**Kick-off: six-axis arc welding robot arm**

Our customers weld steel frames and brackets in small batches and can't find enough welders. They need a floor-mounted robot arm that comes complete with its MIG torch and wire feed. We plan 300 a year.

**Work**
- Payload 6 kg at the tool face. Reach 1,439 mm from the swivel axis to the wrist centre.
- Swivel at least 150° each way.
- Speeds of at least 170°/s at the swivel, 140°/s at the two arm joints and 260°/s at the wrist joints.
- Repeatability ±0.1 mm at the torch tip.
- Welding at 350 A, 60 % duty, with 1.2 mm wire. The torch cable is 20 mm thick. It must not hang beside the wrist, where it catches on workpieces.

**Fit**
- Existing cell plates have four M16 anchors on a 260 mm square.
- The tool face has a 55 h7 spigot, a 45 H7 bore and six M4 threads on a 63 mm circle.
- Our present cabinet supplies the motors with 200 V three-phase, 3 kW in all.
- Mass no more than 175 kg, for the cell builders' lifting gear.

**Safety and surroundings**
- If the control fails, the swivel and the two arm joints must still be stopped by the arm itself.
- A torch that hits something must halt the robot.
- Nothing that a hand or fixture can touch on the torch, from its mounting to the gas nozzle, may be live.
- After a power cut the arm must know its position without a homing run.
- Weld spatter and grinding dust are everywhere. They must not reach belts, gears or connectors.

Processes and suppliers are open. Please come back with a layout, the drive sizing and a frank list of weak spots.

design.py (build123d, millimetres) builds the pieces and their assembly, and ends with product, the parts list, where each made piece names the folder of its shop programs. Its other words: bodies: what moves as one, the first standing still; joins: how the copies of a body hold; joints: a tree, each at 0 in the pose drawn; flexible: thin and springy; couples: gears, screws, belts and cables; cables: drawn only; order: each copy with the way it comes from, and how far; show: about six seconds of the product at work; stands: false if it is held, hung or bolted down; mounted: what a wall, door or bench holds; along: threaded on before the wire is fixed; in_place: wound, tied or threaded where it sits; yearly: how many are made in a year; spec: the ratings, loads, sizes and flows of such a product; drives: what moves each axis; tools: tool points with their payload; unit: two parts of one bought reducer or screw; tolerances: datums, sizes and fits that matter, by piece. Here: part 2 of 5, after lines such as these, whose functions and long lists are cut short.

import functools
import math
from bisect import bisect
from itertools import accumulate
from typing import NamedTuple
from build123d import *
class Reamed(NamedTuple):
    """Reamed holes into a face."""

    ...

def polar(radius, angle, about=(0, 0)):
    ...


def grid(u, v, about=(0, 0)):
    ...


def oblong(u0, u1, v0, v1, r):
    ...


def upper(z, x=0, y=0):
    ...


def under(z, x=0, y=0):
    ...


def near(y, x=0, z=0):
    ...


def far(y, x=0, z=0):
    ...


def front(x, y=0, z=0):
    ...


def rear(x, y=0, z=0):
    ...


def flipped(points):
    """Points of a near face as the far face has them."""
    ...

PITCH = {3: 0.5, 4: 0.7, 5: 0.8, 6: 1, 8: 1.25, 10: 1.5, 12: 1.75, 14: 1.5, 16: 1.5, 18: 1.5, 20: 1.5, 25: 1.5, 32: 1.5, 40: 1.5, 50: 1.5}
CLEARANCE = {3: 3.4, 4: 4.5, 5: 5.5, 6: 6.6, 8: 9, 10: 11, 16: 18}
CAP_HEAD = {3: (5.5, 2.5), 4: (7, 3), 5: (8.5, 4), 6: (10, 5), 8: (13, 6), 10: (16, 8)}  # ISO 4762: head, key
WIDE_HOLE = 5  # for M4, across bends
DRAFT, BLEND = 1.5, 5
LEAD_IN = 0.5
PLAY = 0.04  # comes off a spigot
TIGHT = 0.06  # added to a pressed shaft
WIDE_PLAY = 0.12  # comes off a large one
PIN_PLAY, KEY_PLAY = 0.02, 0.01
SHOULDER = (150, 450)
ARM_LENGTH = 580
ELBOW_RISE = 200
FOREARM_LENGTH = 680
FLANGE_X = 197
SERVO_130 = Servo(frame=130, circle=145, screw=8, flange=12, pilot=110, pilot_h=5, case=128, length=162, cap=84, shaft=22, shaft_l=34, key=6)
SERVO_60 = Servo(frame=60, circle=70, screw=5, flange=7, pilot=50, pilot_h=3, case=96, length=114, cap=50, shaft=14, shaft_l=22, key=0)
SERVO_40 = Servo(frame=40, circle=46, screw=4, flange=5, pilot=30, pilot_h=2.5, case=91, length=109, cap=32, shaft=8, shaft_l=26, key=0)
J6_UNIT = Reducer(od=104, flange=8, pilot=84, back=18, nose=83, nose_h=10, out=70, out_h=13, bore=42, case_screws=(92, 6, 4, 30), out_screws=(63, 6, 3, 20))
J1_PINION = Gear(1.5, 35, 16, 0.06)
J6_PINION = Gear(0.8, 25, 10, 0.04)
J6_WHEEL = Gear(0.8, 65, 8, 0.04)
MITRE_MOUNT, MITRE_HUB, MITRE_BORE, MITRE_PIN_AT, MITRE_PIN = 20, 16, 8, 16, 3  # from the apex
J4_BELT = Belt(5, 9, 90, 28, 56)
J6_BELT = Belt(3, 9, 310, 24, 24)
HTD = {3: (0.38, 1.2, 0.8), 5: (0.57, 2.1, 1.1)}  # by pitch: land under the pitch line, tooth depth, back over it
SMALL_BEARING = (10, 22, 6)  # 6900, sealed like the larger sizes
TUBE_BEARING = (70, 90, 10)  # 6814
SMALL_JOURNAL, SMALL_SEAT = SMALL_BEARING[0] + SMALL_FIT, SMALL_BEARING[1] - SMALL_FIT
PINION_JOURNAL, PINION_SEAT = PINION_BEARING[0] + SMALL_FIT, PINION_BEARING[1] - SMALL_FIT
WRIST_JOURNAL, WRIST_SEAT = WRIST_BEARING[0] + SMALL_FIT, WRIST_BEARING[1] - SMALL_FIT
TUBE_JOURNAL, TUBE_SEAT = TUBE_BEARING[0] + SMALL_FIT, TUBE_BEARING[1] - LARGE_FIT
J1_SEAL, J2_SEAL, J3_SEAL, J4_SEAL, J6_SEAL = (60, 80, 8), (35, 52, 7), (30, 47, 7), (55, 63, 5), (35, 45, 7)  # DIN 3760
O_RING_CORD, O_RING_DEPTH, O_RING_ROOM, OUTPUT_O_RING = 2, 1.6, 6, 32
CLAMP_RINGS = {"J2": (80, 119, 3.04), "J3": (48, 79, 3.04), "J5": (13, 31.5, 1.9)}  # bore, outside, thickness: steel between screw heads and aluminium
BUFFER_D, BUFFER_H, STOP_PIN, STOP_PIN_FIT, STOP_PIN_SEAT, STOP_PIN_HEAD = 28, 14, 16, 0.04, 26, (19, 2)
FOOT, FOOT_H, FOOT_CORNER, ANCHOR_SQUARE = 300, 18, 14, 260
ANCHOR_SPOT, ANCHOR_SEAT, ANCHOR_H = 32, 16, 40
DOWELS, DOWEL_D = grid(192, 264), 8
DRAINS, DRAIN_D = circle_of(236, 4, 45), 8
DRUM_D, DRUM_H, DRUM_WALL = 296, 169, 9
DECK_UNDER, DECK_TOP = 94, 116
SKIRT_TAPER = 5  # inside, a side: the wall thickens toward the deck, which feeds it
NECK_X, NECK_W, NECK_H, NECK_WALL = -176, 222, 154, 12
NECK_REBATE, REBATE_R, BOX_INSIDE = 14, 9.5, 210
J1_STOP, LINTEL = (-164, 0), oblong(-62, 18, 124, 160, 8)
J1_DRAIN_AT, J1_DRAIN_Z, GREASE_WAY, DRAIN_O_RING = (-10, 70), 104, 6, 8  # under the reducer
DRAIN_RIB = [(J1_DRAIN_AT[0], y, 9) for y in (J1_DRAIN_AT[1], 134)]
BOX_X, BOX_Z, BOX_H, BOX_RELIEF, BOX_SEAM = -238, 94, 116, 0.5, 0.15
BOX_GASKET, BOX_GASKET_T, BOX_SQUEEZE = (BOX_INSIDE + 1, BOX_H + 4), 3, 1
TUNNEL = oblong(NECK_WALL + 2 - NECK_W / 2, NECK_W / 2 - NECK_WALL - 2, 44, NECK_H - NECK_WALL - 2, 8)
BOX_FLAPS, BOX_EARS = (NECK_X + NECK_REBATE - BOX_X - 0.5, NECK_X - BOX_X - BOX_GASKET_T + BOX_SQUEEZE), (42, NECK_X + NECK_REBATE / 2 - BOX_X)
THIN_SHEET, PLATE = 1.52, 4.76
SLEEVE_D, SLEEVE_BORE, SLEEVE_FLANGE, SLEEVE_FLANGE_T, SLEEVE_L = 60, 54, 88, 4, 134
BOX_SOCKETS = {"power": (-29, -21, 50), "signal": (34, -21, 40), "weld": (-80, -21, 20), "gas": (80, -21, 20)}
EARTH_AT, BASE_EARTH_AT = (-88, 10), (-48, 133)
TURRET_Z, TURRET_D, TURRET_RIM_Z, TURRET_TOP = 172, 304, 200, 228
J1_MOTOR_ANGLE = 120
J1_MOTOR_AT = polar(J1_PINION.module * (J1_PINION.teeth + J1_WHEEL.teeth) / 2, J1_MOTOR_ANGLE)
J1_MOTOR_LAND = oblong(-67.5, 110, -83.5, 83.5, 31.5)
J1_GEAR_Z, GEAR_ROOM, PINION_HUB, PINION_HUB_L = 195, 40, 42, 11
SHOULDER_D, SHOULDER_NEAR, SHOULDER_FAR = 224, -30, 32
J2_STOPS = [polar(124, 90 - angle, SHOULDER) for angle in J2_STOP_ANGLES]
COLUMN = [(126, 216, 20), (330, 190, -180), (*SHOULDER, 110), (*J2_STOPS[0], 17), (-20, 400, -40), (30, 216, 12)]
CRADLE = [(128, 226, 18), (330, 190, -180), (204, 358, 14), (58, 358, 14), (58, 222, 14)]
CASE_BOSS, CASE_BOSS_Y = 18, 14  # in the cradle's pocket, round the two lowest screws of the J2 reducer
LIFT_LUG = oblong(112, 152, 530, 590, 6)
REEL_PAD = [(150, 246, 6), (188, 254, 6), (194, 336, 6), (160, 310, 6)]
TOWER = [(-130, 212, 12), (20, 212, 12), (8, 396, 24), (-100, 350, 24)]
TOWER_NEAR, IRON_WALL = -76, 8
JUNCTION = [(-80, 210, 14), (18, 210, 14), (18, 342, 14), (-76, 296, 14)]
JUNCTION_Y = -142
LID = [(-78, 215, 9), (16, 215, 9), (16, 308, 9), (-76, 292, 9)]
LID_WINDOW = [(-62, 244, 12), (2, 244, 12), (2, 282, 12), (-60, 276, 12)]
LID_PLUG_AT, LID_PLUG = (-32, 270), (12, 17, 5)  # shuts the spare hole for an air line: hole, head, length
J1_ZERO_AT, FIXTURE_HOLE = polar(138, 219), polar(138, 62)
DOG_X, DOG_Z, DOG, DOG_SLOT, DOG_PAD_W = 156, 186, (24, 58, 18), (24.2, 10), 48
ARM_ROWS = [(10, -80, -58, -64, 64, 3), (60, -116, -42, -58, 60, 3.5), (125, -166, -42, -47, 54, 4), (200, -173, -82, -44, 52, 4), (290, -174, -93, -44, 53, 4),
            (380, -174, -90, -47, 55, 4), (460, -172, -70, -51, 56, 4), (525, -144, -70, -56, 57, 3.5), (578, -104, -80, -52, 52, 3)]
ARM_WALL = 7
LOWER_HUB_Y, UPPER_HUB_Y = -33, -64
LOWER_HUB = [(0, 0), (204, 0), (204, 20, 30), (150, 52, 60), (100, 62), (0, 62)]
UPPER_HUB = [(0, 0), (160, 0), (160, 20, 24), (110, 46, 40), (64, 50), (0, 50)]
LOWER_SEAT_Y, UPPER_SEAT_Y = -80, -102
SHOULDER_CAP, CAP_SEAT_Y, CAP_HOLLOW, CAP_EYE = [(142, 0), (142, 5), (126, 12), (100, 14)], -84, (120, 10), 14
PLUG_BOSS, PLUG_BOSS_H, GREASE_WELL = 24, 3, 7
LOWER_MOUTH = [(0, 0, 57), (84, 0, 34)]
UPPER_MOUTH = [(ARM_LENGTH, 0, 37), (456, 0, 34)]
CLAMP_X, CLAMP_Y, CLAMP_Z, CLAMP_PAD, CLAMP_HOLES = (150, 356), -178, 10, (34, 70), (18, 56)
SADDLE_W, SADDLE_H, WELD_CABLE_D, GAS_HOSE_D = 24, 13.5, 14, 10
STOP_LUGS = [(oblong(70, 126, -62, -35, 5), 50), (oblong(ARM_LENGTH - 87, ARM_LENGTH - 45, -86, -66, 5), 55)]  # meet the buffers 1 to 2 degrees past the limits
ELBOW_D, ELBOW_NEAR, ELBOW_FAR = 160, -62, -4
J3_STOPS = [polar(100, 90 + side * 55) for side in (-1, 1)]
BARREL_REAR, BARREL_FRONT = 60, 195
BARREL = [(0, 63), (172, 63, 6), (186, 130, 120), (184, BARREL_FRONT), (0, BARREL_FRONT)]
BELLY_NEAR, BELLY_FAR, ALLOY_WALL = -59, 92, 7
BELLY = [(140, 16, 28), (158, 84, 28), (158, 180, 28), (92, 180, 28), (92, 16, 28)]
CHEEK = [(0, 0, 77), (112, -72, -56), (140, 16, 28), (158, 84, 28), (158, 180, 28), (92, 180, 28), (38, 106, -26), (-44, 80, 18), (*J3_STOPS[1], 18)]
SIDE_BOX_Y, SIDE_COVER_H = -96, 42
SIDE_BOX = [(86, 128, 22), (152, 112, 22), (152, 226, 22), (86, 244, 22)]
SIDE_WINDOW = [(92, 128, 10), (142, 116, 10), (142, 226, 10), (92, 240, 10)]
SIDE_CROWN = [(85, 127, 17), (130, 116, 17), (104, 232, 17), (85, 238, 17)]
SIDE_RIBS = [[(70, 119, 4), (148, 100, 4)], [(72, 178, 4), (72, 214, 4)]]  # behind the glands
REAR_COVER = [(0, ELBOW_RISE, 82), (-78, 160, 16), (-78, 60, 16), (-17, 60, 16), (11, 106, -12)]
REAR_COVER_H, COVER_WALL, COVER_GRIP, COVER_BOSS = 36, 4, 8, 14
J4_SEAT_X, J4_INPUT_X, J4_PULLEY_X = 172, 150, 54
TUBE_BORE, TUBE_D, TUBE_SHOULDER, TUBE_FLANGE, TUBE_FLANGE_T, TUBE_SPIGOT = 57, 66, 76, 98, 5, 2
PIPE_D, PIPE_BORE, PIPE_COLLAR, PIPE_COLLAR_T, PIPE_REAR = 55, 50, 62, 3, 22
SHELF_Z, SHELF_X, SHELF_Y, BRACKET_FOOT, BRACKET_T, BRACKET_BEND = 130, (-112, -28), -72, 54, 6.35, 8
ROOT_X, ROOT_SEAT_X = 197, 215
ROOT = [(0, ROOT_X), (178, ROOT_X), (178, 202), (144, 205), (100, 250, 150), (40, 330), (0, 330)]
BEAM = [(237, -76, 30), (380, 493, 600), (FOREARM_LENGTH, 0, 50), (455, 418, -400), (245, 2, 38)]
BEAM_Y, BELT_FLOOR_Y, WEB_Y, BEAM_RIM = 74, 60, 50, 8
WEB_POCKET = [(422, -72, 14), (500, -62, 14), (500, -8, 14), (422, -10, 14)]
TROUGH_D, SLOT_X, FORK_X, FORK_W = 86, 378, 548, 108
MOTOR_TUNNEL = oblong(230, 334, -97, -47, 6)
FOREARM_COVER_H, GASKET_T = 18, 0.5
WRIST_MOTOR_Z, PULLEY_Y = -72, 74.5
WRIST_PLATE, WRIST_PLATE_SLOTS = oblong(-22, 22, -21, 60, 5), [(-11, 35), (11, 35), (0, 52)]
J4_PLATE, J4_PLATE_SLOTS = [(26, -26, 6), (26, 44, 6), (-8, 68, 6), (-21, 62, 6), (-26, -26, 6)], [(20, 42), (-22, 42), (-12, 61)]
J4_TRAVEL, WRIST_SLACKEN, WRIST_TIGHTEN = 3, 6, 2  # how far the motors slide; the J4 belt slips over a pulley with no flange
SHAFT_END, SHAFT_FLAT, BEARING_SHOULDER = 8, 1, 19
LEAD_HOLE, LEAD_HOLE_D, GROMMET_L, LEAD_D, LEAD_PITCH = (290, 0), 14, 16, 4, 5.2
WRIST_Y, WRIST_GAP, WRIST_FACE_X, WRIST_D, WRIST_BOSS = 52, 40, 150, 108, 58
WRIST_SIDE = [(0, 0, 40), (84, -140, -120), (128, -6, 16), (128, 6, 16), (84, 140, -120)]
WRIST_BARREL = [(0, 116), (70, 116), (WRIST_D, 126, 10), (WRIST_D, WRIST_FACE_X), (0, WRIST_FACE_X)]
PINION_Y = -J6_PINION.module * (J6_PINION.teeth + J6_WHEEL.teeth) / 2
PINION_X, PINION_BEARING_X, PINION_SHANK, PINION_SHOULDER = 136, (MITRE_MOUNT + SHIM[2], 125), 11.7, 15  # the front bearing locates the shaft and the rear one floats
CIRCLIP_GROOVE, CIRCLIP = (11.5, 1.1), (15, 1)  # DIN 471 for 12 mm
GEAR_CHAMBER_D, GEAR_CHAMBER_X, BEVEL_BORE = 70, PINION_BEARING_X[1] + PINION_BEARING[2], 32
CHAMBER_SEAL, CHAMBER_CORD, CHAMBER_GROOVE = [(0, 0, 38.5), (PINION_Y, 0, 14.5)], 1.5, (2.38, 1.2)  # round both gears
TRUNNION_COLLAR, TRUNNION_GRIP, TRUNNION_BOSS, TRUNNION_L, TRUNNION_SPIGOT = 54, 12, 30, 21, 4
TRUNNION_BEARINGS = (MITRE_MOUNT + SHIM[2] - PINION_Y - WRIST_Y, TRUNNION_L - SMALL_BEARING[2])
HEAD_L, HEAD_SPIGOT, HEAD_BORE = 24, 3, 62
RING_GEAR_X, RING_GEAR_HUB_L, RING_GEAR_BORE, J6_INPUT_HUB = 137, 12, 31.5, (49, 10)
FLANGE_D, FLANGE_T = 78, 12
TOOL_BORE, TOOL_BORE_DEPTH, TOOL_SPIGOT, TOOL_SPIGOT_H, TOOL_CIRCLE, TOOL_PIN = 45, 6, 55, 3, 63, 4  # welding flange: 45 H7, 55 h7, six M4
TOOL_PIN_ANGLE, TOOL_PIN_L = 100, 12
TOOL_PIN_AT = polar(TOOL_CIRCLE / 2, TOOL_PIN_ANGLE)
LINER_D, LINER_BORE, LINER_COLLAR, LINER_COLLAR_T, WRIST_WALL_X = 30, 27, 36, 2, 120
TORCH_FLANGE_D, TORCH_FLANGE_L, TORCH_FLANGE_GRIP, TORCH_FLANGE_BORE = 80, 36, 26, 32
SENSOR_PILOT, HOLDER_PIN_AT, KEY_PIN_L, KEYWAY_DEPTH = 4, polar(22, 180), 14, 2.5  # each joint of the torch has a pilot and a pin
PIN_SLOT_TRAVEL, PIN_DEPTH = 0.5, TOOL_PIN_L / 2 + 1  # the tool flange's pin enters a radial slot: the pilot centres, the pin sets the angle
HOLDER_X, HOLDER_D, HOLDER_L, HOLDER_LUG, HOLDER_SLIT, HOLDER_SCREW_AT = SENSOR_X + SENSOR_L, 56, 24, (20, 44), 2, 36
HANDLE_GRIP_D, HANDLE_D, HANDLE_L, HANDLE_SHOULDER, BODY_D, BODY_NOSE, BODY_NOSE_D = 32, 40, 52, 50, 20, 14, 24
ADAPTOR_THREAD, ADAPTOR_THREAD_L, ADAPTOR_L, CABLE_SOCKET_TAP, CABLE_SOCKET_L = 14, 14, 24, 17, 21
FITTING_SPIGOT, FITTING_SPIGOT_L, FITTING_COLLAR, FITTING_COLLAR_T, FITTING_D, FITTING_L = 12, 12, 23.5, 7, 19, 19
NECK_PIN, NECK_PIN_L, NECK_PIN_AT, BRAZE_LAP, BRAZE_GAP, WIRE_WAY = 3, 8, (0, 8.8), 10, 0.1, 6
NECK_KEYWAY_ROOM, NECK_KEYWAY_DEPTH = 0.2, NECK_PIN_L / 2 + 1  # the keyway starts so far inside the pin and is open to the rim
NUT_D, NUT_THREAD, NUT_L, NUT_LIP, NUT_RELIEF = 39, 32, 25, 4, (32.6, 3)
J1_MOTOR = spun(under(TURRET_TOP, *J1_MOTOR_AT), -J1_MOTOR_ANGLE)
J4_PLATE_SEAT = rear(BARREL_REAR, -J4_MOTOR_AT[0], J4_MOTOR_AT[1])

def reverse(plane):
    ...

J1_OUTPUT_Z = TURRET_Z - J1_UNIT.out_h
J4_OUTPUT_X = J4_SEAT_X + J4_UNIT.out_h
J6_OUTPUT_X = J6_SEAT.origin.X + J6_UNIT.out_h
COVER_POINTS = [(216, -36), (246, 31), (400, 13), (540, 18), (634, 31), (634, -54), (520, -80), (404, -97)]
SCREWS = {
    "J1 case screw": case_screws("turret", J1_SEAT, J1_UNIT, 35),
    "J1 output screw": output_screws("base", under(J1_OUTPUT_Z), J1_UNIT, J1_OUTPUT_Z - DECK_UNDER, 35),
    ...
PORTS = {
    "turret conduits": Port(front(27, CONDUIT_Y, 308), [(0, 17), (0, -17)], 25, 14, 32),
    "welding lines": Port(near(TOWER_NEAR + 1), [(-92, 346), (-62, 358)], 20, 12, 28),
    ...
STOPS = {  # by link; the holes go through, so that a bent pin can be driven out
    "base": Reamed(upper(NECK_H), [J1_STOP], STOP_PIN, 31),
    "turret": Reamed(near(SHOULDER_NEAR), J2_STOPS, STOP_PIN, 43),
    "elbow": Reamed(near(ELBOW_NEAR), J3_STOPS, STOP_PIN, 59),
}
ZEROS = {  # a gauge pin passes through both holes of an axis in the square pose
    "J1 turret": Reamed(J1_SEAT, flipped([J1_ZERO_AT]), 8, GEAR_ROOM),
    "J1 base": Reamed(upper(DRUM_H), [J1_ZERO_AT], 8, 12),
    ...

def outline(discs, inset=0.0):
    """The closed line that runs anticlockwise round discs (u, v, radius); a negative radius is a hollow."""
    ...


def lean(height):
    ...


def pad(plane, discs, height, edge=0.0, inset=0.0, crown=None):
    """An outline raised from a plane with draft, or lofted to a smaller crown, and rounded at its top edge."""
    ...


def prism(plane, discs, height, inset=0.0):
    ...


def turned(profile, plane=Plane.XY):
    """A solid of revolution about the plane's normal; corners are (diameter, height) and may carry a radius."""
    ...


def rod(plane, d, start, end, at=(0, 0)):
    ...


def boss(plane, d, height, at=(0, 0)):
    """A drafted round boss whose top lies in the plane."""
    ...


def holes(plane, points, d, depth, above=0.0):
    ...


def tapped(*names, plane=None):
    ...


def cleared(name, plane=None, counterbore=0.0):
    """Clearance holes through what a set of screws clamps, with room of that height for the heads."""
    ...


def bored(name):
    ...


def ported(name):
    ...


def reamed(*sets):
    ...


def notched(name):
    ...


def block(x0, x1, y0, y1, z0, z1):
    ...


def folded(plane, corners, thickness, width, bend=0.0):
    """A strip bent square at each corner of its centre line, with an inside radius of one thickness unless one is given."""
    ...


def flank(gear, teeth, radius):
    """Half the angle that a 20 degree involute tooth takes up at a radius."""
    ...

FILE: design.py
def toothed(gear, z):
    """Spur teeth from height z up, with one tooth on +X."""
    root, tip = gear.module * (gear.teeth / 2 - 1.25), gear.tip / 2
    start = max(root, gear.module * gear.teeth / 2 * math.cos(math.radians(20)))
    radii, edges = (start, (start + tip) / 2, tip), []
    for k in range(gear.teeth):
        at = lambda r, side, k=k: Vector(*polar(r, k * 360 / gear.teeth + side * flank(gear, gear.teeth, r)), z)
        edges += [Edge.make_three_point_arc(*(at(r, side) for r in radii)) for side in (-1, 1)]
        edges += [Edge.make_line(at(tip, -1), at(tip, 1)), Edge.make_line(at(root, 1), at(root, -1, k + 1))]
        edges += [Edge.make_line(at(root, side), at(start, side)) for side in (-1, 1) if start > root]
    return Solid.extrude(Face(Wire(edges)), (0, 0, gear.width))


def section(x, y0, y1, z0, z1, n, slope):
    """The outline across X at x; n is 2 for an ellipse and 6 for nearly square. Both halves lean in from the parting."""
    y, half, edges = (y0 + y1) / 2, (y1 - y0) / 2, []
    for high in (z1, z0):
        draft = min(slope * abs(high), 0.6 * half)
        turns = [k * math.pi / 400 for k in range(401)]
        rise = [abs(math.sin(t)) ** (2 / n) if 0 < k < 400 else 0 for k, t in enumerate(turns)]
        fine = [Vector(x, y + (half - draft * r) * math.copysign(abs(math.cos(t)) ** (2 / n), math.cos(t)), high * r) for t, r in zip(turns, rise)]
        run = [0, *accumulate((b - a).length for a, b in zip(fine, fine[1:]))]
        spots = [(bisect(run, s := run[-1] * k / 12) - 1, s) for k in range(1, 12)]
        points = [fine[0], *(fine[i] + (fine[i + 1] - fine[i]) * ((s - run[i]) / (run[i + 1] - run[i])) for i, s in spots), fine[-1]]
        ways = [Vector(0, -draft, way * high).normalized() * (run[-1] / 12) for way in (1, -1)]
        edges.append(Edge.make_spline(points, ways, parameters=list(range(13)), scale=False))
    return Wire(edges)


def even(rows, count=24):
    """Rows at even steps, on curves that pass through the given ones and never overshoot them."""
    steps = [math.hypot(b[0] - a[0], max(abs(v - u) for u, v in zip(a[1:5], b[1:5]))) for a, b in zip(rows, rows[1:])]
    rates = [[(v - u) / h for u, v in zip(a, b)] for a, b, h in zip(rows, rows[1:], steps)]
    slopes = [rates[0], *([2 * p * q / (p + q) if p * q > 0 else 0 for p, q in zip(a, b)] for a, b in zip(rates, rates[1:])), rates[-1]]
    out = []
    for i in range(count):
        s, k = i * sum(steps) / (count - 1), 0
        while k < len(steps) - 1 and s > steps[k]:
            s, k = s - steps[k], k + 1
        t, h = s / steps[k], steps[k]
        out.append([(1 + 2 * t) * (1 - t) ** 2 * a + t * (1 - t) ** 2 * h * p + t * t * (3 - 2 * t) * b + t * t * (t - 1) * h * q
                    for a, b, p, q in zip(rows[k], rows[k + 1], slopes[k], slopes[k + 1])])
    return out


def flowing(rows, wall=0.0, between=(-math.inf, math.inf)):
    """A smooth solid along X through rows; with a wall, the room inside it."""
    rows, wires = even(rows), []
    for k, row in enumerate(rows):
        a, b = rows[max(k - 1, 0)], rows[min(k + 1, len(rows) - 1)]
        steep = [math.hypot(1, (b[i] - a[i]) / (b[0] - a[0])) for i in range(1, 5)]
        sides = [v + wall * s * way for v, s, way in zip(row[1:5], steep, (1, -1, 1, -1))]
        if between[0] <= row[0] <= between[1]:
            wires.append(section(row[0], *sides, row[5], lean(max(steep[:2]))))
    return Solid.make_loft(wires)


# Castings: each is its skin, less its cored rooms, less what is machined. The foundry supplies A356 as T6, and iron stress-relieved.


@functools.cache
def base_skin():
    with BuildPart() as skin:
        add(pad(upper(0), oblong(-FOOT / 2, FOOT / 2, -FOOT / 2, FOOT / 2, FOOT_CORNER), FOOT_H, 1.5))
        add(turned([(0, 0), (DRUM_D, 0), (DRUM_D - 6, DRUM_H), (0, DRUM_H)]))
        add(pad(upper(0), oblong(NECK_X - 30, -60, -NECK_W / 2, NECK_W / 2, 14), NECK_H, 5) & block(NECK_X, 0, -FOOT, FOOT, 0, DRUM_H))
        fillet([e for e in skin.edges(Select.NEW) if e.center().Z > FOOT_H + 1], BLEND)
        # The reducer's well, round a raised seat
        inside = DRUM_D - 6 - 2 * DRUM_WALL
        add(turned([(0, DRUM_H), (inside + 2, DRUM_H), (inside - 1, DECK_TOP - 6, 6), (180, DECK_TOP - 6, 3), (176, DECK_TOP), (0, DECK_TOP)]), mode=Mode.SUBTRACT)
        add([pad(upper(J1_DRAIN_Z), DRAIN_RIB, 10, 3), boss(upper(DRUM_H), 18, DRUM_H - J1_DRAIN_Z, [0.97 * v for v in J1_ZERO_AT])])
    return skin.part


@functools.cache
def base_room():
    inside, half = DRUM_D - 2 * DRUM_WALL, NECK_W / 2 - NECK_WALL - 2
    with BuildPart() as room:
        add(prism(front(NECK_X - 10), TUNNEL, 110))
        add(prism(near(half), oblong(NECK_X + NECK_WALL - 2, -80, NECK_WALL, 70, 6), 2 * half))
        add([rod(Plane.XY, DRUM_D - 6, DECK_UNDER - 8, DRUM_H), prism(front(NECK_X - 10), LINTEL, 60)], mode=Mode.SUBTRACT)
        add(turned([(0, -10), (inside, -10), (inside - 2 * SKIRT_TAPER, DECK_UNDER + 4, 8), (152, DECK_UNDER + 4, 3), (148, DECK_UNDER), (0, DECK_UNDER)]))
        add(pad(upper(J1_DRAIN_Z), DRAIN_RIB, -9, 2), mode=Mode.SUBTRACT)
    return room.part


def make_base():
    with BuildPart() as base:
        add(base_skin())
        add(base_room(), mode=Mode.SUBTRACT)
        add([bored("J1 output"), bored("sleeve")], mode=Mode.SUBTRACT)
        # Rebates for the connector box
        rebate = prism(upper(0), oblong(NECK_X - 20, NECK_X + NECK_REBATE + REBATE_R, BOX_INSIDE / 2, NECK_W, REBATE_R), NECK_H)
        add([rebate, rebate.mirror(Plane.XZ)], mode=Mode.SUBTRACT)
        anchors = grid(ANCHOR_SQUARE, ANCHOR_SQUARE)
        add(holes(upper(FOOT_H), anchors, CLEARANCE[16], FOOT_H) + holes(upper(FOOT_H), DOWELS, DOWEL_D, FOOT_H), mode=Mode.SUBTRACT)
        add(holes(upper(ANCHOR_SEAT), anchors, ANCHOR_SPOT, 0, 4) + holes(upper(DECK_UNDER), DRAINS, DRAIN_D, 0, 20), mode=Mode.SUBTRACT)
        add(cleared("J1 output screw") + tapped("Sleeve screw", "Near box screw", "Far box screw", "Base earth screw") + reamed(STOPS["base"], ZEROS["J1 base"]), mode=Mode.SUBTRACT)
        # Old grease leaves under the reducer
        seat = upper(J1_OUTPUT_Z, *J1_DRAIN_AT)
        add([rod(seat, DRAIN_O_RING + 2 * O_RING_CORD, -O_RING_DEPTH, 0), rod(seat, GREASE_WAY, J1_DRAIN_Z - J1_OUTPUT_Z, 0), *ported("J1 drain")], mode=Mode.SUBTRACT)
    return base.part


@functools.cache
def turret_skin():
    motor_pad = [(*polar(SERVO_130.circle / 2, J1_MOTOR_ANGLE + a, J1_MOTOR_AT), 12) for a in (-135, -45, 45)] + [(-130, -4, 12), (17, -4, 12)]
    with BuildPart() as skin:
        add(turned([(0, TURRET_Z), (TURRET_D, TURRET_Z), (TURRET_D - 2, TURRET_RIM_Z, 14), (220, 218, 40), (0, TURRET_TOP - 2)]))
        shelf = prism(upper(TURRET_TOP + 8), motor_pad, -58) & turned([(0, 180), (280, 185), (420, 198), (420, 240), (0, 240)])
        add(shelf.split(Plane((0, 0, TURRET_TOP + 6), z_dir=(0, lean(1), 1)), Keep.BOTTOM))
        # Column and shoulder boss
        add([pad(near(0), COLUMN, -SHOULDER_NEAR - 3, 8), pad(near(0), COLUMN, -12, 8)])
        add(turned([(0, SHOULDER_NEAR), (SHOULDER_D - 4, SHOULDER_NEAR), (SHOULDER_D, 10, 24), (184, SHOULDER_FAR), (0, SHOULDER_FAR)], far(0, *SHOULDER)))
        add([boss(near(SHOULDER_NEAR), BUFFER_D - 2, 12, p) for p in J2_STOPS])
        add([pad(near(0), LIFT_LUG, 20, 4), pad(near(0), LIFT_LUG, -8, 4)])
        add([pad(near(0), CRADLE, -100, 4), pad(near(0), REEL_PAD, -108, 3)])
        add(pad(far(110), [(u, -v, r) for u, v, r in CRADLE[::-1]], -109, 0, 10), mode=Mode.SUBTRACT)
        lowest = sorted(SCREWS["J2 case screw"].points, key=lambda p: p[1])[:2]
        add([boss(far(CASE_BOSS_Y, *SHOULDER), CASE_BOSS, CASE_BOSS_Y, p) for p in flipped(lowest)])
        # Cable tower and junction box
        add([pad(near(0), TOWER, -TOWER_NEAR, 8), pad(near(0), JUNCTION, -JUNCTION_Y, 2)])
        add(turned([(0, 210), (86, 210), (80, 290, 30), (0, 310)]))
        add([pad(near(0), oblong(112, DOG_X + DOG_SLOT[1], TURRET_Z - 12, TURRET_Z + 40, 4), side * DOG_PAD_W / 2, 2) & block(0, FOOT, -FOOT, FOOT, TURRET_Z, FOOT) for side in (-1, 1)])
    return skin.part


@functools.cache
def turret_room():
    tower = [(-116, 238, 8), (10, 238, 8), (4, 394, 14), (-100, 350, 15)]
    junction = [(-72, 238, 8), (10, 238, 8), (10, 336, 8), (-70, 290, 8)]
    with BuildPart() as room:
        add(prism(near(-IRON_WALL), tower, -TOWER_NEAR - 2 * IRON_WALL))
        add(prism(near(-IRON_WALL), junction, -JUNCTION_Y - 2 * IRON_WALL))
        add(prism(near(-IRON_WALL), LID_WINDOW, -JUNCTION_Y))
        add(turned([(0, 230), (68, 230), (64, 284, 22), (0, 300)]))
    return room.part


def make_turret():
    with BuildPart() as turret:
        add(turret_skin())
        add(turret_room(), mode=Mode.SUBTRACT)
        add([prism(reverse(J1_MOTOR), J1_MOTOR_LAND, 10), rod(upper(TURRET_Z), CLEARANCE[8], 0, GEAR_ROOM, FIXTURE_HOLE)], mode=Mode.SUBTRACT)
        add(block(DOG_X, DOG_X + DOG[2], -DOG_SLOT[0] / 2, DOG_SLOT[0] / 2, TURRET_Z, DOG_Z + DOG[1] / 2), mode=Mode.SUBTRACT)
        add(reamed(STOPS["turret"], ZEROS["J1 turret"], ZEROS["J2 turret"]), mode=Mode.SUBTRACT)
        for name in ("J1 case", "J1 motor", "J2 case", "J2 motor"):
            add(bored(name), mode=Mode.SUBTRACT)
        add(tapped("J1 case screw", "J1 motor screw", "J2 case screw", "J2 motor screw", "Dog screw", "Lid screw"), mode=Mode.SUBTRACT)
        for name in ("turret conduits", "welding lines", "motor leads", "J1 grease", "J2 drain", "lifting eye"):
            add(ported(name), mode=Mode.SUBTRACT)
    return turret.part


@functools.cache
def lower_arm_skin():
    with BuildPart() as skin:
        add(flowing(ARM_ROWS))
        add([turned(LOWER_HUB, near(LOWER_HUB_Y)), turned(UPPER_HUB, near(UPPER_HUB_Y, ARM_LENGTH))])
        fillet(skin.edges(Select.NEW), BLEND)
        for x in CLAMP_X:
            seat = oblong(x - CLAMP_PAD[0] / 2, x + CLAMP_PAD[0] / 2, CLAMP_Y - 10, CLAMP_Y + 40, 5)
            add([pad(upper(0), seat, CLAMP_Z + side * CLAMP_PAD[1] / 2, 3) & block(0, ARM_LENGTH, CLAMP_Y, 0, -50, 50) for side in (-1, 1)])
        add([pad(upper(0), lug, side * height, 2) for lug, height in STOP_LUGS for side in (-1, 1)])
    return skin.part


@functools.cache
def lower_arm_room():
    with BuildPart() as room:
        add(flowing(ARM_ROWS, ARM_WALL, (95, 500)))
        add([prism(near(LOWER_SEAT_Y - PLUG_BOSS_H), LOWER_MOUTH, 110), prism(near(UPPER_SEAT_Y - PLUG_BOSS_H), UPPER_MOUTH, 90)])
    return room.part


def make_lower_arm():
    with BuildPart() as arm:
        add(lower_arm_skin())
        add(lower_arm_room(), mode=Mode.SUBTRACT)
        for axis in ("J2", "J3"):
            seat = SCREWS[f"{axis} output screw"].plane
            add([bored(f"{axis} output"), rod(seat, PLUG_BOSS, 0, GREASE_WELL), bored(f"{axis} heads") - rod(seat, PLUG_BOSS, 0, 99)], mode=Mode.SUBTRACT)
        add(cleared("J2 output screw") + cleared("J3 output screw") + tapped("Clamp screw", "Cap screw") + ported("J2 grease") + ported("J3 grease"), mode=Mode.SUBTRACT)
        add([bored("cap"), *reamed(ZEROS["J2 arm"], ZEROS["J3 arm"])], mode=Mode.SUBTRACT)
    return arm.part


@functools.cache
def elbow_skin():
    with BuildPart() as skin:
        add(turned(BARREL, front(0, 0, ELBOW_RISE)))
        add([pad(near(ELBOW_FAR), CHEEK, ELBOW_FAR - BELLY_NEAR, 10), pad(near(ELBOW_FAR), BELLY, ELBOW_FAR - BELLY_FAR, 16)])
        add([boss(near(ELBOW_NEAR), ELBOW_D, ELBOW_FAR - ELBOW_NEAR), *(boss(near(ELBOW_NEAR), BUFFER_D - 2, 14, p) for p in J3_STOPS)])
        add(pad(near(ELBOW_FAR), SIDE_BOX, ELBOW_FAR - SIDE_BOX_Y))
        add([prism(rear(BARREL_REAR), REAR_COVER, -14), block(BARREL_REAR, 72, ELBOW_FAR, 22, 44, 120)])
    return skin.part


@functools.cache
def elbow_room():
    with BuildPart() as room:
        add(pad(near(BELLY_NEAR + ALLOY_WALL), [(140, 16, 20), (158, 79, 21), (158, 180, 21), (92, 180, 20), (92, 16, 20)], BELLY_NEAR - BELLY_FAR + 2 * ALLOY_WALL, 6))
        add([rod(near(ELBOW_FAR + 6), ELBOW_D, 0, 70), rod(near(BELLY_NEAR), BUFFER_D, -28, 0, J3_STOPS[0])], mode=Mode.SUBTRACT)
        add(prism(near(0), SIDE_WINDOW, -SIDE_BOX_Y + 10))
        add(rod(front(0, 0, ELBOW_RISE), 178, 154, BARREL_FRONT), mode=Mode.SUBTRACT)
        add(turned([(0, 72), (136, 72), (160, 84), (170, 130), (170, 153), (0, 153)], front(0, 0, ELBOW_RISE)))
        add(prism(J4_PLATE_SEAT.offset(10), oblong(-32, 35, -32, 33, 4), -102))
    return room.part


def make_elbow_housing():
    with BuildPart() as elbow:
        add(elbow_skin())
        add(elbow_room(), mode=Mode.SUBTRACT)
        for name in ("J3 case", "J3 motor", "J4 case", "J4 bearing"):
            add(bored(name), mode=Mode.SUBTRACT)
        add(tapped("J3 case screw", "J3 motor screw", "Plug block screw", "J4 case screw", "J4 plate screw, thread lock", "Rear cover screw", "Side cover screw", "Bracket screw, thread lock"), mode=Mode.SUBTRACT)
        add(ported("J3 drain") + ported("J3 leads") + reamed(STOPS["elbow"], ZEROS["J3 elbow"]) + [notched("J4 elbow")], mode=Mode.SUBTRACT)
    return elbow.part


def belt_pocket(floor):
    """The near beam's room for belts, down to a floor, round the bosses of the cover's screws."""
    pocket = pad(near(-BEAM_Y - 4), BEAM, floor - BEAM_Y - 4, 0, BEAM_RIM)
    return pocket.cut(*(boss(near(-BEAM_Y - 5), COVER_BOSS - 3, 24, p) for p in COVER_POINTS))


@functools.cache
def forearm_skin():
    with BuildPart() as skin:
        add([pad(near(0), BEAM, side * BEAM_Y) for side in (-1, 1)])
        add(turned(ROOT, front(0)))
    return skin.part


@functools.cache
def forearm_room():
    """The torch cable's trough, which opens into the slot between the beams."""
    r, end = TROUGH_D / 2, FOREARM_LENGTH + 90
    with BuildPart() as room:
        add(rod(front(0), TROUGH_D, ROOT_SEAT_X, SLOT_X + r))
        with BuildSketch(upper(-140)):
            Polygon((SLOT_X, -r - 1), (FORK_X - 30, -r - 1), (FORK_X, -FORK_W / 2), (end, -FORK_W / 2), (end, FORK_W / 2), (FORK_X, FORK_W / 2), (FORK_X - 30, r + 1), (SLOT_X, r + 1), align=None)
            fillet(vertices().group_by(Axis.X)[0], r - 4)
        extrude(amount=230)
        add(prism(upper(12), [(286, 0, 34), (SLOT_X + r, 0, r - 1)], 78))
    return room.part


def forearm_pockets(floor):
    half = [belt_pocket(floor), pad(near(-floor), WEB_POCKET, WEB_Y - floor, 4), pad(near(-floor), MOTOR_TUNNEL, -floor)]
    return half + [p.mirror(Plane.XZ) for p in half]


def make_forearm():
    with BuildPart() as forearm:
        add(forearm_skin())
        add(forearm_room(), mode=Mode.SUBTRACT)
        for pocket in forearm_pockets(BELT_FLOOR_Y):
            add(pocket, mode=Mode.SUBTRACT)
        add([bored(name) for name in ("J4 output", "J5 case", "J5 bearing")] + reamed(ZEROS["J5 forearm"]) + [notched("J4 forearm")], mode=Mode.SUBTRACT)
        add(cleared("J4 output screw") + holes(near(0), [LEAD_HOLE], LEAD_HOLE_D, BEAM_Y, BEAM_Y), mode=Mode.SUBTRACT)
        add(tapped("J5 case screw", "J5 plate screw, thread lock", "J6 plate screw, thread lock", "Near cover screw", "Far cover screw"), mode=Mode.SUBTRACT)
    return forearm.part


@functools.cache
def wrist_skin():
    with BuildPart() as skin:
        add([pad(near(0), WRIST_SIDE, side * (WRIST_Y - 1), 9) for side in (-1, 1)])
        add([boss(face, WRIST_BOSS, 4) for face in (near(-WRIST_Y), far(WRIST_Y))])
        add([turned(WRIST_BARREL, front(0)), boss(PORTS["J6 grease"].plane.offset(1), 17, 6)])
    return skin.part


@functools.cache
def wrist_room():
    return prism(upper(-70), oblong(-70, WRIST_WALL_X, -WRIST_GAP / 2, WRIST_GAP / 2, 2), 140)


def make_wrist_housing():
    nose, (width, depth) = front(WRIST_FACE_X), CHAMBER_GROOVE
    with BuildPart() as wrist:
        add(wrist_skin())
        add(wrist_room(), mode=Mode.SUBTRACT)
        for name in ("J5 output", "bevel", "gear chamber", "pinion shaft"):
            add(bored(name), mode=Mode.SUBTRACT)
        add(prism(nose, CHAMBER_SEAL, -depth, -width / 2) - prism(nose, CHAMBER_SEAL, -depth, width / 2), mode=Mode.SUBTRACT)
        add(cleared("J5 output screw") + tapped("Trunnion screw", "Head screw", "Keeper screw, thread lock") + reamed(ZEROS["J5 wrist"]), mode=Mode.SUBTRACT)
        for name in ("mitre grease", "mitre drain", "J6 grease", "J6 drain"):
            add(ported(name), mode=Mode.SUBTRACT)
    return wrist.part


# Cast covers, each with its joint face on z = 0


def cover_shell(discs, height, edge, points, inset=0.0, crown=None, ribs=()):
    inner = crown and [(u, v, r - COVER_WALL) for u, v, r in crown]
    room = pad(Plane.XY, discs, height - COVER_WALL, edge - COVER_WALL + 1, inset + COVER_WALL + bool(crown), inner)
    with BuildPart() as shell:
        add(pad(Plane.XY, discs, height, edge, inset, crown))
        add(room.cut(*(boss(under(-1), COVER_BOSS, height + 2, p) for p in flipped(points)), *(pad(upper(height), rib, -height - 1) for rib in ribs)), mode=Mode.SUBTRACT)
    return shell.part


def cover_holes(points, height):
    return holes(upper(COVER_GRIP), points, CLEARANCE[4], COVER_GRIP) + holes(upper(COVER_GRIP), points, CAP_HEAD[4][0] + 1, 0, height)


@functools.cache
def forearm_cover_skin():
    return cover_shell(BEAM, FOREARM_COVER_H, 9, COVER_POINTS, lean(BEAM_Y))


def make_near_forearm_cover():
    with BuildPart() as cover:
        add(forearm_cover_skin())
        add(cover_holes(COVER_POINTS, FOREARM_COVER_H), mode=Mode.SUBTRACT)
    return cover.part


def make_far_forearm_cover():
    with BuildPart() as cover:
        add(make_near_forearm_cover())
        mirror(about=Plane.XZ, mode=Mode.REPLACE)
    return cover.part


@functools.cache
def rear_cover_skin():
    return cover_shell(REAR_COVER, REAR_COVER_H, 12, SCREWS["Rear cover screw"].points)


def make_elbow_rear_cover():
    with BuildPart() as cover:
        add(rear_cover_skin())
        add(cover_holes(SCREWS["Rear cover screw"].points, REAR_COVER_H), mode=Mode.SUBTRACT)
        add(bored("J4 seal"), mode=Mode.SUBTRACT)
    return cover.part


@functools.cache
def side_cover_skin():
    return cover_shell(SIDE_BOX, SIDE_COVER_H, 7, SCREWS["Side cover screw"].points, lean(ELBOW_FAR - SIDE_BOX_Y), SIDE_CROWN, SIDE_RIBS)


def make_elbow_side_cover():
    with BuildPart() as cover:
        add(side_cover_skin())
        add(cover_holes(SCREWS["Side cover screw"].points, SIDE_COVER_H), mode=Mode.SUBTRACT)
        add(ported("elbow conduits") + ported("wrist leads"), mode=Mode.SUBTRACT)
    return cover.part


def joint_gasket(discs, outer, inner, points, eye):
    with BuildPart() as gasket:
        with BuildSketch():
            add(Face(outline(discs, outer), [outline(discs, inner)]))
            with Locations(points):
                Circle(eye / 2)
                Circle(CLEARANCE[4] / 2, mode=Mode.SUBTRACT)
        extrude(amount=GASKET_T)
    return gasket.part


def make_cover_gasket():
    return joint_gasket(BEAM, lean(BEAM_Y), BEAM_RIM, COVER_POINTS, COVER_BOSS - 3)


def make_rear_cover_gasket():
    return joint_gasket(REAR_COVER, 0, COVER_WALL + 1, SCREWS["Rear cover screw"].points, COVER_BOSS)


def make_side_cover_gasket():
    return joint_gasket(SIDE_BOX, lean(ELBOW_FAR - SIDE_BOX_Y), COVER_WALL + 6, SCREWS["Side cover screw"].points, COVER_BOSS)


def make_lid_gasket():
    with BuildPart() as gasket:
        add(prism(Plane.XY, LID, GASKET_T))
        add([prism(Plane.XY, LID_WINDOW, GASKET_T), *cleared("Lid screw", Plane.XY)], mode=Mode.SUBTRACT)
    return gasket.part


def make_box_gasket():  # closed-cell and self-adhesive; all four flaps of the box press on it
    with BuildPart() as gasket:
        with BuildSketch():
            with Locations((0, BOX_Z)):
                Rectangle(*BOX_GASKET)
            add(Face(outline(TUNNEL)), mode=Mode.SUBTRACT)
        extrude(amount=BOX_GASKET_T)
    return gasket.part


# Sheet metal


def box_holes():
    """The connector panel's holes: u, v, diameter."""
    sockets = [(u, v, d + 0.4) for u, v, d in BOX_SOCKETS.values()]
    return sockets + [(*EARTH_AT, CLEARANCE[6])] + [(*p, 4.2) for p in SCREWS["Board screw"].points] + [(*p, CLEARANCE[4]) for p in flipped(SCREWS["Battery screw"].points)]


def make_connector_box():  # its four corners and their reliefs are welded shut before painting; the beads are left out
    t, (side, top), (ear_v, ear_h) = THIN_SHEET, BOX_FLAPS, BOX_EARS
    u, v = (BOX_INSIDE + t) / 2, (BOX_H - t) / 2
    with BuildPart() as box:
        add(folded(Plane.XZ, [(-u, side), (-u, t / 2), (u, t / 2), (u, side)], t, BOX_H - 4 * t - 2 * BOX_RELIEF))
        add(folded(Plane.YZ, [(-v, top), (-v, t / 2), (v, t / 2), (v, top)], t, BOX_INSIDE - 2 * t - 2 * BOX_RELIEF))
        # Beyond the bends the flaps widen until they meet
        a, b, start = u - t / 2 - BOX_SEAM, v - t / 2 - BOX_SEAM, 2 * t + BOX_RELIEF
        add([flap for s in (-1, 1) for flap in (block(s * u - t / 2, s * u + t / 2, -b, b, start, side), block(-a, a, s * v - t / 2, s * v + t / 2, start, top))])
        add([rod(Plane.XY, d, 0, t, (x, y)) for x, y, d in box_holes()], mode=Mode.SUBTRACT)
        add(holes(Plane.YZ, [(ear_v, ear_h), (-ear_v, ear_h)], WIDE_HOLE, BOX_INSIDE, BOX_INSIDE), mode=Mode.SUBTRACT)
    return box.part


def make_turret_lid():
    with BuildPart() as lid:
        add(prism(Plane.XY, LID, THIN_SHEET))
        add([*cleared("Lid screw", Plane.XY), rod(Plane.XY, LID_PLUG[0], 0, THIN_SHEET, LID_PLUG_AT)], mode=Mode.SUBTRACT)
    return lid.part


def make_clamp_ring(axis):
    bore, outside, thickness = CLAMP_RINGS[axis]
    with BuildPart() as ring:
        with BuildSketch():
            Circle(outside / 2)
            Circle(bore / 2, mode=Mode.SUBTRACT)
        extrude(amount=thickness)
        add(cleared(f"{axis} output screw", Plane.XY), mode=Mode.SUBTRACT)
    return ring.part


def make_saddle_clamp():
    t = THIN_SHEET
    half = [(CLAMP_PAD[1] / 2, t / 2), ((SADDLE_W + t) / 2, t / 2), ((SADDLE_W + t) / 2, SADDLE_H + t / 2)]
    with BuildPart() as clamp:
        add(folded(Plane.YZ, half + [(-u, v) for u, v in half[::-1]], t, CLAMP_PAD[0] - 4))
        with Locations(grid(*CLAMP_HOLES)):
            Hole(WIDE_HOLE / 2)
    return clamp.part


def make_feeder_bracket():
    leg, shelf = ELBOW_FAR + BRACKET_T / 2, SHELF_Z + BRACKET_T / 2
    with BuildPart() as bracket:
        add(folded(front(sum(SHELF_X) / 2), [(leg, BRACKET_FOOT), (leg, shelf), (SHELF_Y, shelf)], BRACKET_T, SHELF_X[1] - SHELF_X[0], BRACKET_BEND))
        add(cleared("Bracket screw, thread lock") + cleared("Feeder screw"), mode=Mode.SUBTRACT)
    return bracket.part


def motor_plate(discs, thickness, servo, slots, travel, slot_angle):
    with BuildPart() as plate:
        with BuildSketch():
            add(Face(outline(discs)))
            Circle(servo.pilot / 2 + 0.15, mode=Mode.SUBTRACT)
            with PolarLocations(servo.circle / 2, 4, 45):
                Circle(servo.screw / 2, mode=Mode.SUBTRACT)
            with Locations(slots):
                SlotCenterToCenter(travel, CLEARANCE[servo.screw], rotation=slot_angle, mode=Mode.SUBTRACT)
        extrude(amount=thickness)
    return plate.part


def make_j4_motor_plate():
    return motor_plate(J4_PLATE, PLATE, SERVO_60, J4_PLATE_SLOTS, J4_TRAVEL, 90)


def make_wrist_motor_plate():
    return motor_plate(WRIST_PLATE, PLATE, SERVO_40, WRIST_PLATE_SLOTS, WRIST_SLACKEN + WRIST_TIGHTEN, 0)


# Turned and milled pieces, each about Z


def stepped(start, *steps, lead=LEAD_IN, bore=False):
    """The corners of a turned contour from steps of (diameter, where it ends), with a chamfer at both ends."""
    corners, way = [], 2 * lead if bore else -2 * lead
    for d, end in steps:
        corners += [(d, start), (d, start := end)]
    (d0, z0), (d1, z1) = corners[0], corners[-1]
    return [(d0 + way, z0), (d0, z0 + lead), *corners[1:-1], (d1, z1 - lead), (d1 + way, z1)] if lead else corners


def bush(outside, inside=None):
    return turned(outside + (inside[::-1] if inside else [(0, outside[-1][1]), (0, outside[0][1])]))


def flat(d, start, end):
    return block(d / 2 - SHAFT_FLAT, d, -d, d, start, end)


def make_cable_sleeve():
    with BuildPart() as sleeve:
        add(bush(stepped(-SLEEVE_FLANGE_T, (SLEEVE_FLANGE, 0), (SLEEVE_D - PLAY, SLEEVE_L), lead=1), stepped(-SLEEVE_FLANGE_T, (SLEEVE_BORE, SLEEVE_L), lead=1, bore=True)))
        add(cleared("Sleeve screw", under(0)), mode=Mode.SUBTRACT)
    return sleeve.part


def make_shoulder_cap():
    with BuildPart() as cap:
        add(bush(SHOULDER_CAP, stepped(0, CAP_HOLLOW, (CAP_EYE, SHOULDER_CAP[-1][1]), lead=0)))
        add(cleared("Cap screw", Plane.XY, SHOULDER_CAP[-1][1]), mode=Mode.SUBTRACT)
    return cap.part


def make_stop_pin():  # from quenched and tempered bar
    with BuildPart() as pin:
        add(bush(stepped(-STOP_PIN_SEAT, (STOP_PIN + STOP_PIN_FIT, BUFFER_H), (STOP_PIN_HEAD[0], BUFFER_H + STOP_PIN_HEAD[1]), lead=0.8)))
    return pin.part


def make_stop_dog():
    with BuildPart() as dog:
        with BuildSketch():
            RectangleRounded(DOG[0], DOG[1], 3)
        extrude(amount=DOG[2])
        add(cleared("Dog screw", Plane.XY, DOG[2]), mode=Mode.SUBTRACT)
    return dog.part


def keyway(servo, start, end, play=0.0):
    """ISO 773 key or keyway along Z, on the +X side."""
    return block(0, servo.shaft / 2 + 2.5 + (0.2 if play else 0), -(servo.key + play) / 2, (servo.key + play) / 2, start, end)


def make_j1_pinion():
    top = J1_PINION.width + PINION_HUB_L
    with BuildPart() as pinion:
        add([toothed(J1_PINION, 0), rod(Plane.XY, PINION_HUB, J1_PINION.width, top)])
        add([bush(stepped(0, (SERVO_130.shaft, top), bore=True)), keyway(SERVO_130, 0, top, KEY_PLAY)], mode=Mode.SUBTRACT)
        add(rod(front(0, 0, top - PINION_HUB_L / 2), 5, 0, PINION_HUB), mode=Mode.SUBTRACT)
    return pinion.part

def make_j4_drive_tube():
    shoulder, flange = BARREL_REAR + TUBE_BEARING[2] - J4_PULLEY_X, J4_INPUT_X - J4_PULLEY_X
    outside = stepped(0, (TUBE_JOURNAL, shoulder), (TUBE_SHOULDER, flange - TUBE_FLANGE_T), (TUBE_FLANGE, flange), (TUBE_D - PLAY, flange + TUBE_SPIGOT))
    with BuildPart() as tube:
        add(bush(outside, stepped(0, (TUBE_BORE, flange + TUBE_SPIGOT), bore=True)))
        add(cleared("Drive tube screw", under(flange)) + tapped("J4 pulley screw", plane=under(0)), mode=Mode.SUBTRACT)
    return tube.part


def belt_grooves(belt, teeth, start, end):
    land, depth, _ = HTD[belt.pitch]
    width = 0.66 * belt.pitch
    centre = belt.radius(teeth) - land - depth - 0.1 + width / 2
    groove = prism(upper(start), [(centre, 0, width / 2), (centre + depth, 0, width / 2)], end - start)
    return [Rot(0, 0, k * 360 / teeth) * groove for k in range(teeth)]


def pulley_d(belt, teeth):
    return round(2 * (belt.radius(teeth) - HTD[belt.pitch][0]), 2)


def make_j4_hollow_pulley():  # HTD 5M
    width, skirt = SCREWS["J4 pulley screw"].grip, BARREL_REAR - J4_PULLEY_X - 0.2
    with BuildPart() as pulley:
        add(bush(stepped(-skirt, (TUBE_SHOULDER, 0), (pulley_d(J4_BELT, J4_BELT.driven), width)), stepped(-skirt, (TUBE_BEARING[0] + WIDE_PLAY, 0), (TUBE_BORE, width), bore=True)))
        add(belt_grooves(J4_BELT, J4_BELT.driven, -1, width + 1) + cleared("J4 pulley screw", Plane.XY), mode=Mode.SUBTRACT)
    return pulley.part


PULLEY_END_Y = PULLEY_Y + J6_BELT.width + 3


def make_j6_input_shaft():  # heights count from the mitre gears' apex
    shoulder, end = PULLEY_Y + PINION_Y, PULLEY_END_Y + PINION_Y
    with BuildPart() as shaft:
        add(bush(stepped(8, (MITRE_BORE - PLAY, MITRE_MOUNT), (SMALL_JOURNAL, shoulder), (SHAFT_END - PLAY, end))))
        add([flat(SHAFT_END, shoulder, end), rod(front(0, 0, MITRE_PIN_AT), MITRE_PIN, -MITRE_BORE, MITRE_BORE)], mode=Mode.SUBTRACT)
    return shaft.part


def make_j6_pinion_shaft():
    rear_x, front_x = PINION_BEARING_X
    outside = stepped(8, (MITRE_BORE - PLAY, MITRE_MOUNT), (SMALL_JOURNAL, rear_x + SMALL_BEARING[2]), (PINION_SHANK, front_x - 4), (PINION_JOURNAL, front_x - CIRCLIP_GROOVE[1]),
                      (CIRCLIP_GROOVE[0], front_x), (PINION_JOURNAL, GEAR_CHAMBER_X), (PINION_SHOULDER, PINION_X + 1))
    with BuildPart() as shaft:
        add(bush(outside))
        add(toothed(J6_PINION, PINION_X))
        add(rod(front(0, 0, MITRE_PIN_AT), MITRE_PIN, -MITRE_BORE, MITRE_BORE), mode=Mode.SUBTRACT)
    return shaft.part


def make_wrist_trunnion():
    od, width = SMALL_SEAT, SMALL_BEARING[2]
    outside = stepped(-TRUNNION_SPIGOT, (BEVEL_BORE - PLAY, 0), (WRIST_JOURNAL, TRUNNION_GRIP - 3), (TRUNNION_COLLAR, TRUNNION_GRIP), (TRUNNION_BOSS, TRUNNION_L))
    with BuildPart() as trunnion:
        add(bush(outside, stepped(-TRUNNION_SPIGOT, (od, TRUNNION_BEARINGS[0] + width), (BEARING_SHOULDER, TRUNNION_BEARINGS[1]), (od, TRUNNION_L), bore=True)))
        add(cleared("Trunnion screw", Plane.XY), mode=Mode.SUBTRACT)
    return trunnion.part


def make_j6_bearing_housing():
    outside = stepped(-HEAD_SPIGOT, (GEAR_CHAMBER_D - PLAY, 0), (WRIST_D, HEAD_L))
    with BuildPart() as housing:
        add(bush(outside, stepped(-HEAD_SPIGOT, (HEAD_BORE, HEAD_L - J6_UNIT.back - O_RING_DEPTH), (J6_UNIT.pilot, HEAD_L), bore=True)))
        add([*cleared("Head screw", Plane.XY), notched("J6 housing")], mode=Mode.SUBTRACT)
    return housing.part


def make_tool_flange():
    seat = J6_OUTPUT_X - FLANGE_X
    inside = stepped(-FLANGE_T, (J6_UNIT.out, seat), (LINER_COLLAR + 1, seat + LINER_COLLAR_T + 0.3), (LINER_D + 0.5, TOOL_SPIGOT_H - TOOL_BORE_DEPTH), (TOOL_BORE, TOOL_SPIGOT_H), bore=True)
    with BuildPart() as flange:
        add(bush(stepped(-FLANGE_T, (FLANGE_D, 0), (TOOL_SPIGOT, TOOL_SPIGOT_H)), inside))
        add(tapped("Tool screw", plane=Plane.XY) + cleared("J6 output screw", upper(seat), FLANGE_T), mode=Mode.SUBTRACT)
        add([*holes(Plane.XY, [TOOL_PIN_AT], TOOL_PIN, FLANGE_T), notched("J6 flange")], mode=Mode.SUBTRACT)
    return flange.part


def make_j6_ring_gear():  # its hub runs in the lip seal, and its spigot centres it on the wave generator
    end = J6_WHEEL.width + TUBE_SPIGOT
    with BuildPart() as gear:
        add([toothed(J6_WHEEL, 0), bush(stepped(-RING_GEAR_HUB_L, (J6_SEAL[0], 1), (J6_SEAL[0] - PLAY, end)))])
        add([bush(stepped(-RING_GEAR_HUB_L, (RING_GEAR_BORE, end), bore=True)), *cleared("Ring gear screw", under(J6_WHEEL.width))], mode=Mode.SUBTRACT)
    return gear.part


def make_j4_guide_pipe():
    length = J4_OUTPUT_X - PIPE_REAR
    with BuildPart() as pipe:
        add(bush(stepped(-PIPE_COLLAR_T, (PIPE_COLLAR, 0), (PIPE_D, length)), stepped(-PIPE_COLLAR_T, (PIPE_BORE, length), lead=0)))
    return pipe.part


def make_wrist_liner():  # keeps the torch cable off the fast wave generator
    start, length = J6_OUTPUT_X - FLANGE_X, J6_OUTPUT_X - WRIST_WALL_X + 2
    with BuildPart() as liner:
        add(bush(stepped(start, (LINER_D, -LINER_COLLAR_T), (LINER_COLLAR, 0), (LINER_D, length)), stepped(start, (LINER_BORE, length), lead=0)))
    return liner.part


# Torch


PIN_SLOT = [(*polar((TOOL_CIRCLE + side * PIN_SLOT_TRAVEL) / 2, TOOL_PIN_ANGLE), (TOOL_PIN + PIN_PLAY) / 2) for side in (-1, 1)]
SENSOR_PIN_HOLE = Reamed(upper(TORCH_FLANGE_L), [TOOL_PIN_AT], TOOL_PIN + PIN_PLAY, PIN_DEPTH)


def make_torch_flange():
    outside = [(TORCH_FLANGE_D - 1, 0), (TORCH_FLANGE_D, 0.5), (TORCH_FLANGE_D, TORCH_FLANGE_L - 8), (TORCH_FLANGE_D - 5, TORCH_FLANGE_L)]
    with BuildPart() as flange:
        add(bush(outside, stepped(0, (TOOL_SPIGOT + PLAY, TOOL_SPIGOT_H + 1), (TORCH_FLANGE_BORE, TORCH_FLANGE_L), bore=True)))
        add(cleared("Tool screw", Plane.XY, TORCH_FLANGE_L) + tapped("Sensor screw", plane=upper(TORCH_FLANGE_L)), mode=Mode.SUBTRACT)
        add([prism(Plane.XY, PIN_SLOT, PIN_DEPTH), *reamed(SENSOR_PIN_HOLE)], mode=Mode.SUBTRACT)
    return flange.part


def holder_outline():
    with BuildSketch() as shape:
        Circle(HOLDER_D / 2)
        RectangleRounded(*HOLDER_LUG, 2, align=(Align.CENTER, Align.MIN))
        fillet(shape.vertices().filter_by(lambda v: abs(abs(v.X) - HOLDER_LUG[0] / 2) < 0.01 and v.Y < HOLDER_D / 2), 6.5)
    return shape.sketch


def make_torch_holder():
    cross = front(0, HOLDER_SCREW_AT, HOLDER_L / 2)
    with BuildPart() as holder:
        extrude(holder_outline(), HOLDER_L)
        add([bush(stepped(0, (HANDLE_GRIP_D, HOLDER_L), bore=True)), block(-HOLDER_SLIT / 2, HOLDER_SLIT / 2, 0, HOLDER_D, 0, HOLDER_L)], mode=Mode.SUBTRACT)
        add([*cleared("Holder screw", Plane.XY, HOLDER_L), rod(cross, CLEARANCE[5], 0, HOLDER_LUG[0]), rod(cross, 5, -HOLDER_LUG[0], 0)], mode=Mode.SUBTRACT)
        add([rod(Plane.XY, TOOL_PIN + PIN_PLAY, 0, HOLDER_L, HOLDER_PIN_AT), rod(front(0, 0, HOLDER_L / 2), TOOL_PIN, 0, HOLDER_D)], mode=Mode.SUBTRACT)
    return holder.part


TORCH_KEYWAY = [(0, z, (TOOL_PIN + PIN_PLAY) / 2) for z in (-SENSOR_PILOT - TOOL_PIN, HOLDER_L / 2 + 1)]
NECK_KEYWAY = [(0, y, (NECK_PIN + PIN_PLAY) / 2) for y in (NECK_PIN_AT[1] - NECK_KEYWAY_ROOM, BODY_NOSE_D / 2 + NECK_PIN)]


def make_torch_housing():  # it carries the hand nut's thread, so that the nut is not live
    end = HANDLE_L + BODY_NOSE
    with BuildPart() as housing:
        add(bush(stepped(-SENSOR_PILOT, (HANDLE_GRIP_D, HOLDER_L), (HANDLE_D, HANDLE_SHOULDER), (NUT_THREAD, end), lead=1), stepped(-SENSOR_PILOT, (BODY_D, HANDLE_L), (BODY_NOSE_D + 0.2, end), bore=True)))
        add(prism(front(HANDLE_GRIP_D / 2 - KEYWAY_DEPTH), TORCH_KEYWAY, 2 * KEYWAY_DEPTH), mode=Mode.SUBTRACT)
    return housing.part


def make_torch_inner_body():  # pressed in on a jig that sets its keyway square to that of the housing
    end = HANDLE_L + BODY_NOSE
    inside = stepped(0, (ADAPTOR_THREAD, CABLE_SOCKET_TAP), (ADAPTOR_THREAD - PITCH[ADAPTOR_THREAD], CABLE_SOCKET_L), (WIRE_WAY, end - FITTING_SPIGOT_L - 1), (FITTING_SPIGOT, end), bore=True)
    with BuildPart() as body:
        add(bush(stepped(0, (BODY_D + TIGHT, HANDLE_L), (BODY_NOSE_D, end)), inside))
        add(prism(upper(end), NECK_KEYWAY, -NECK_KEYWAY_DEPTH), mode=Mode.SUBTRACT)
    return body.part
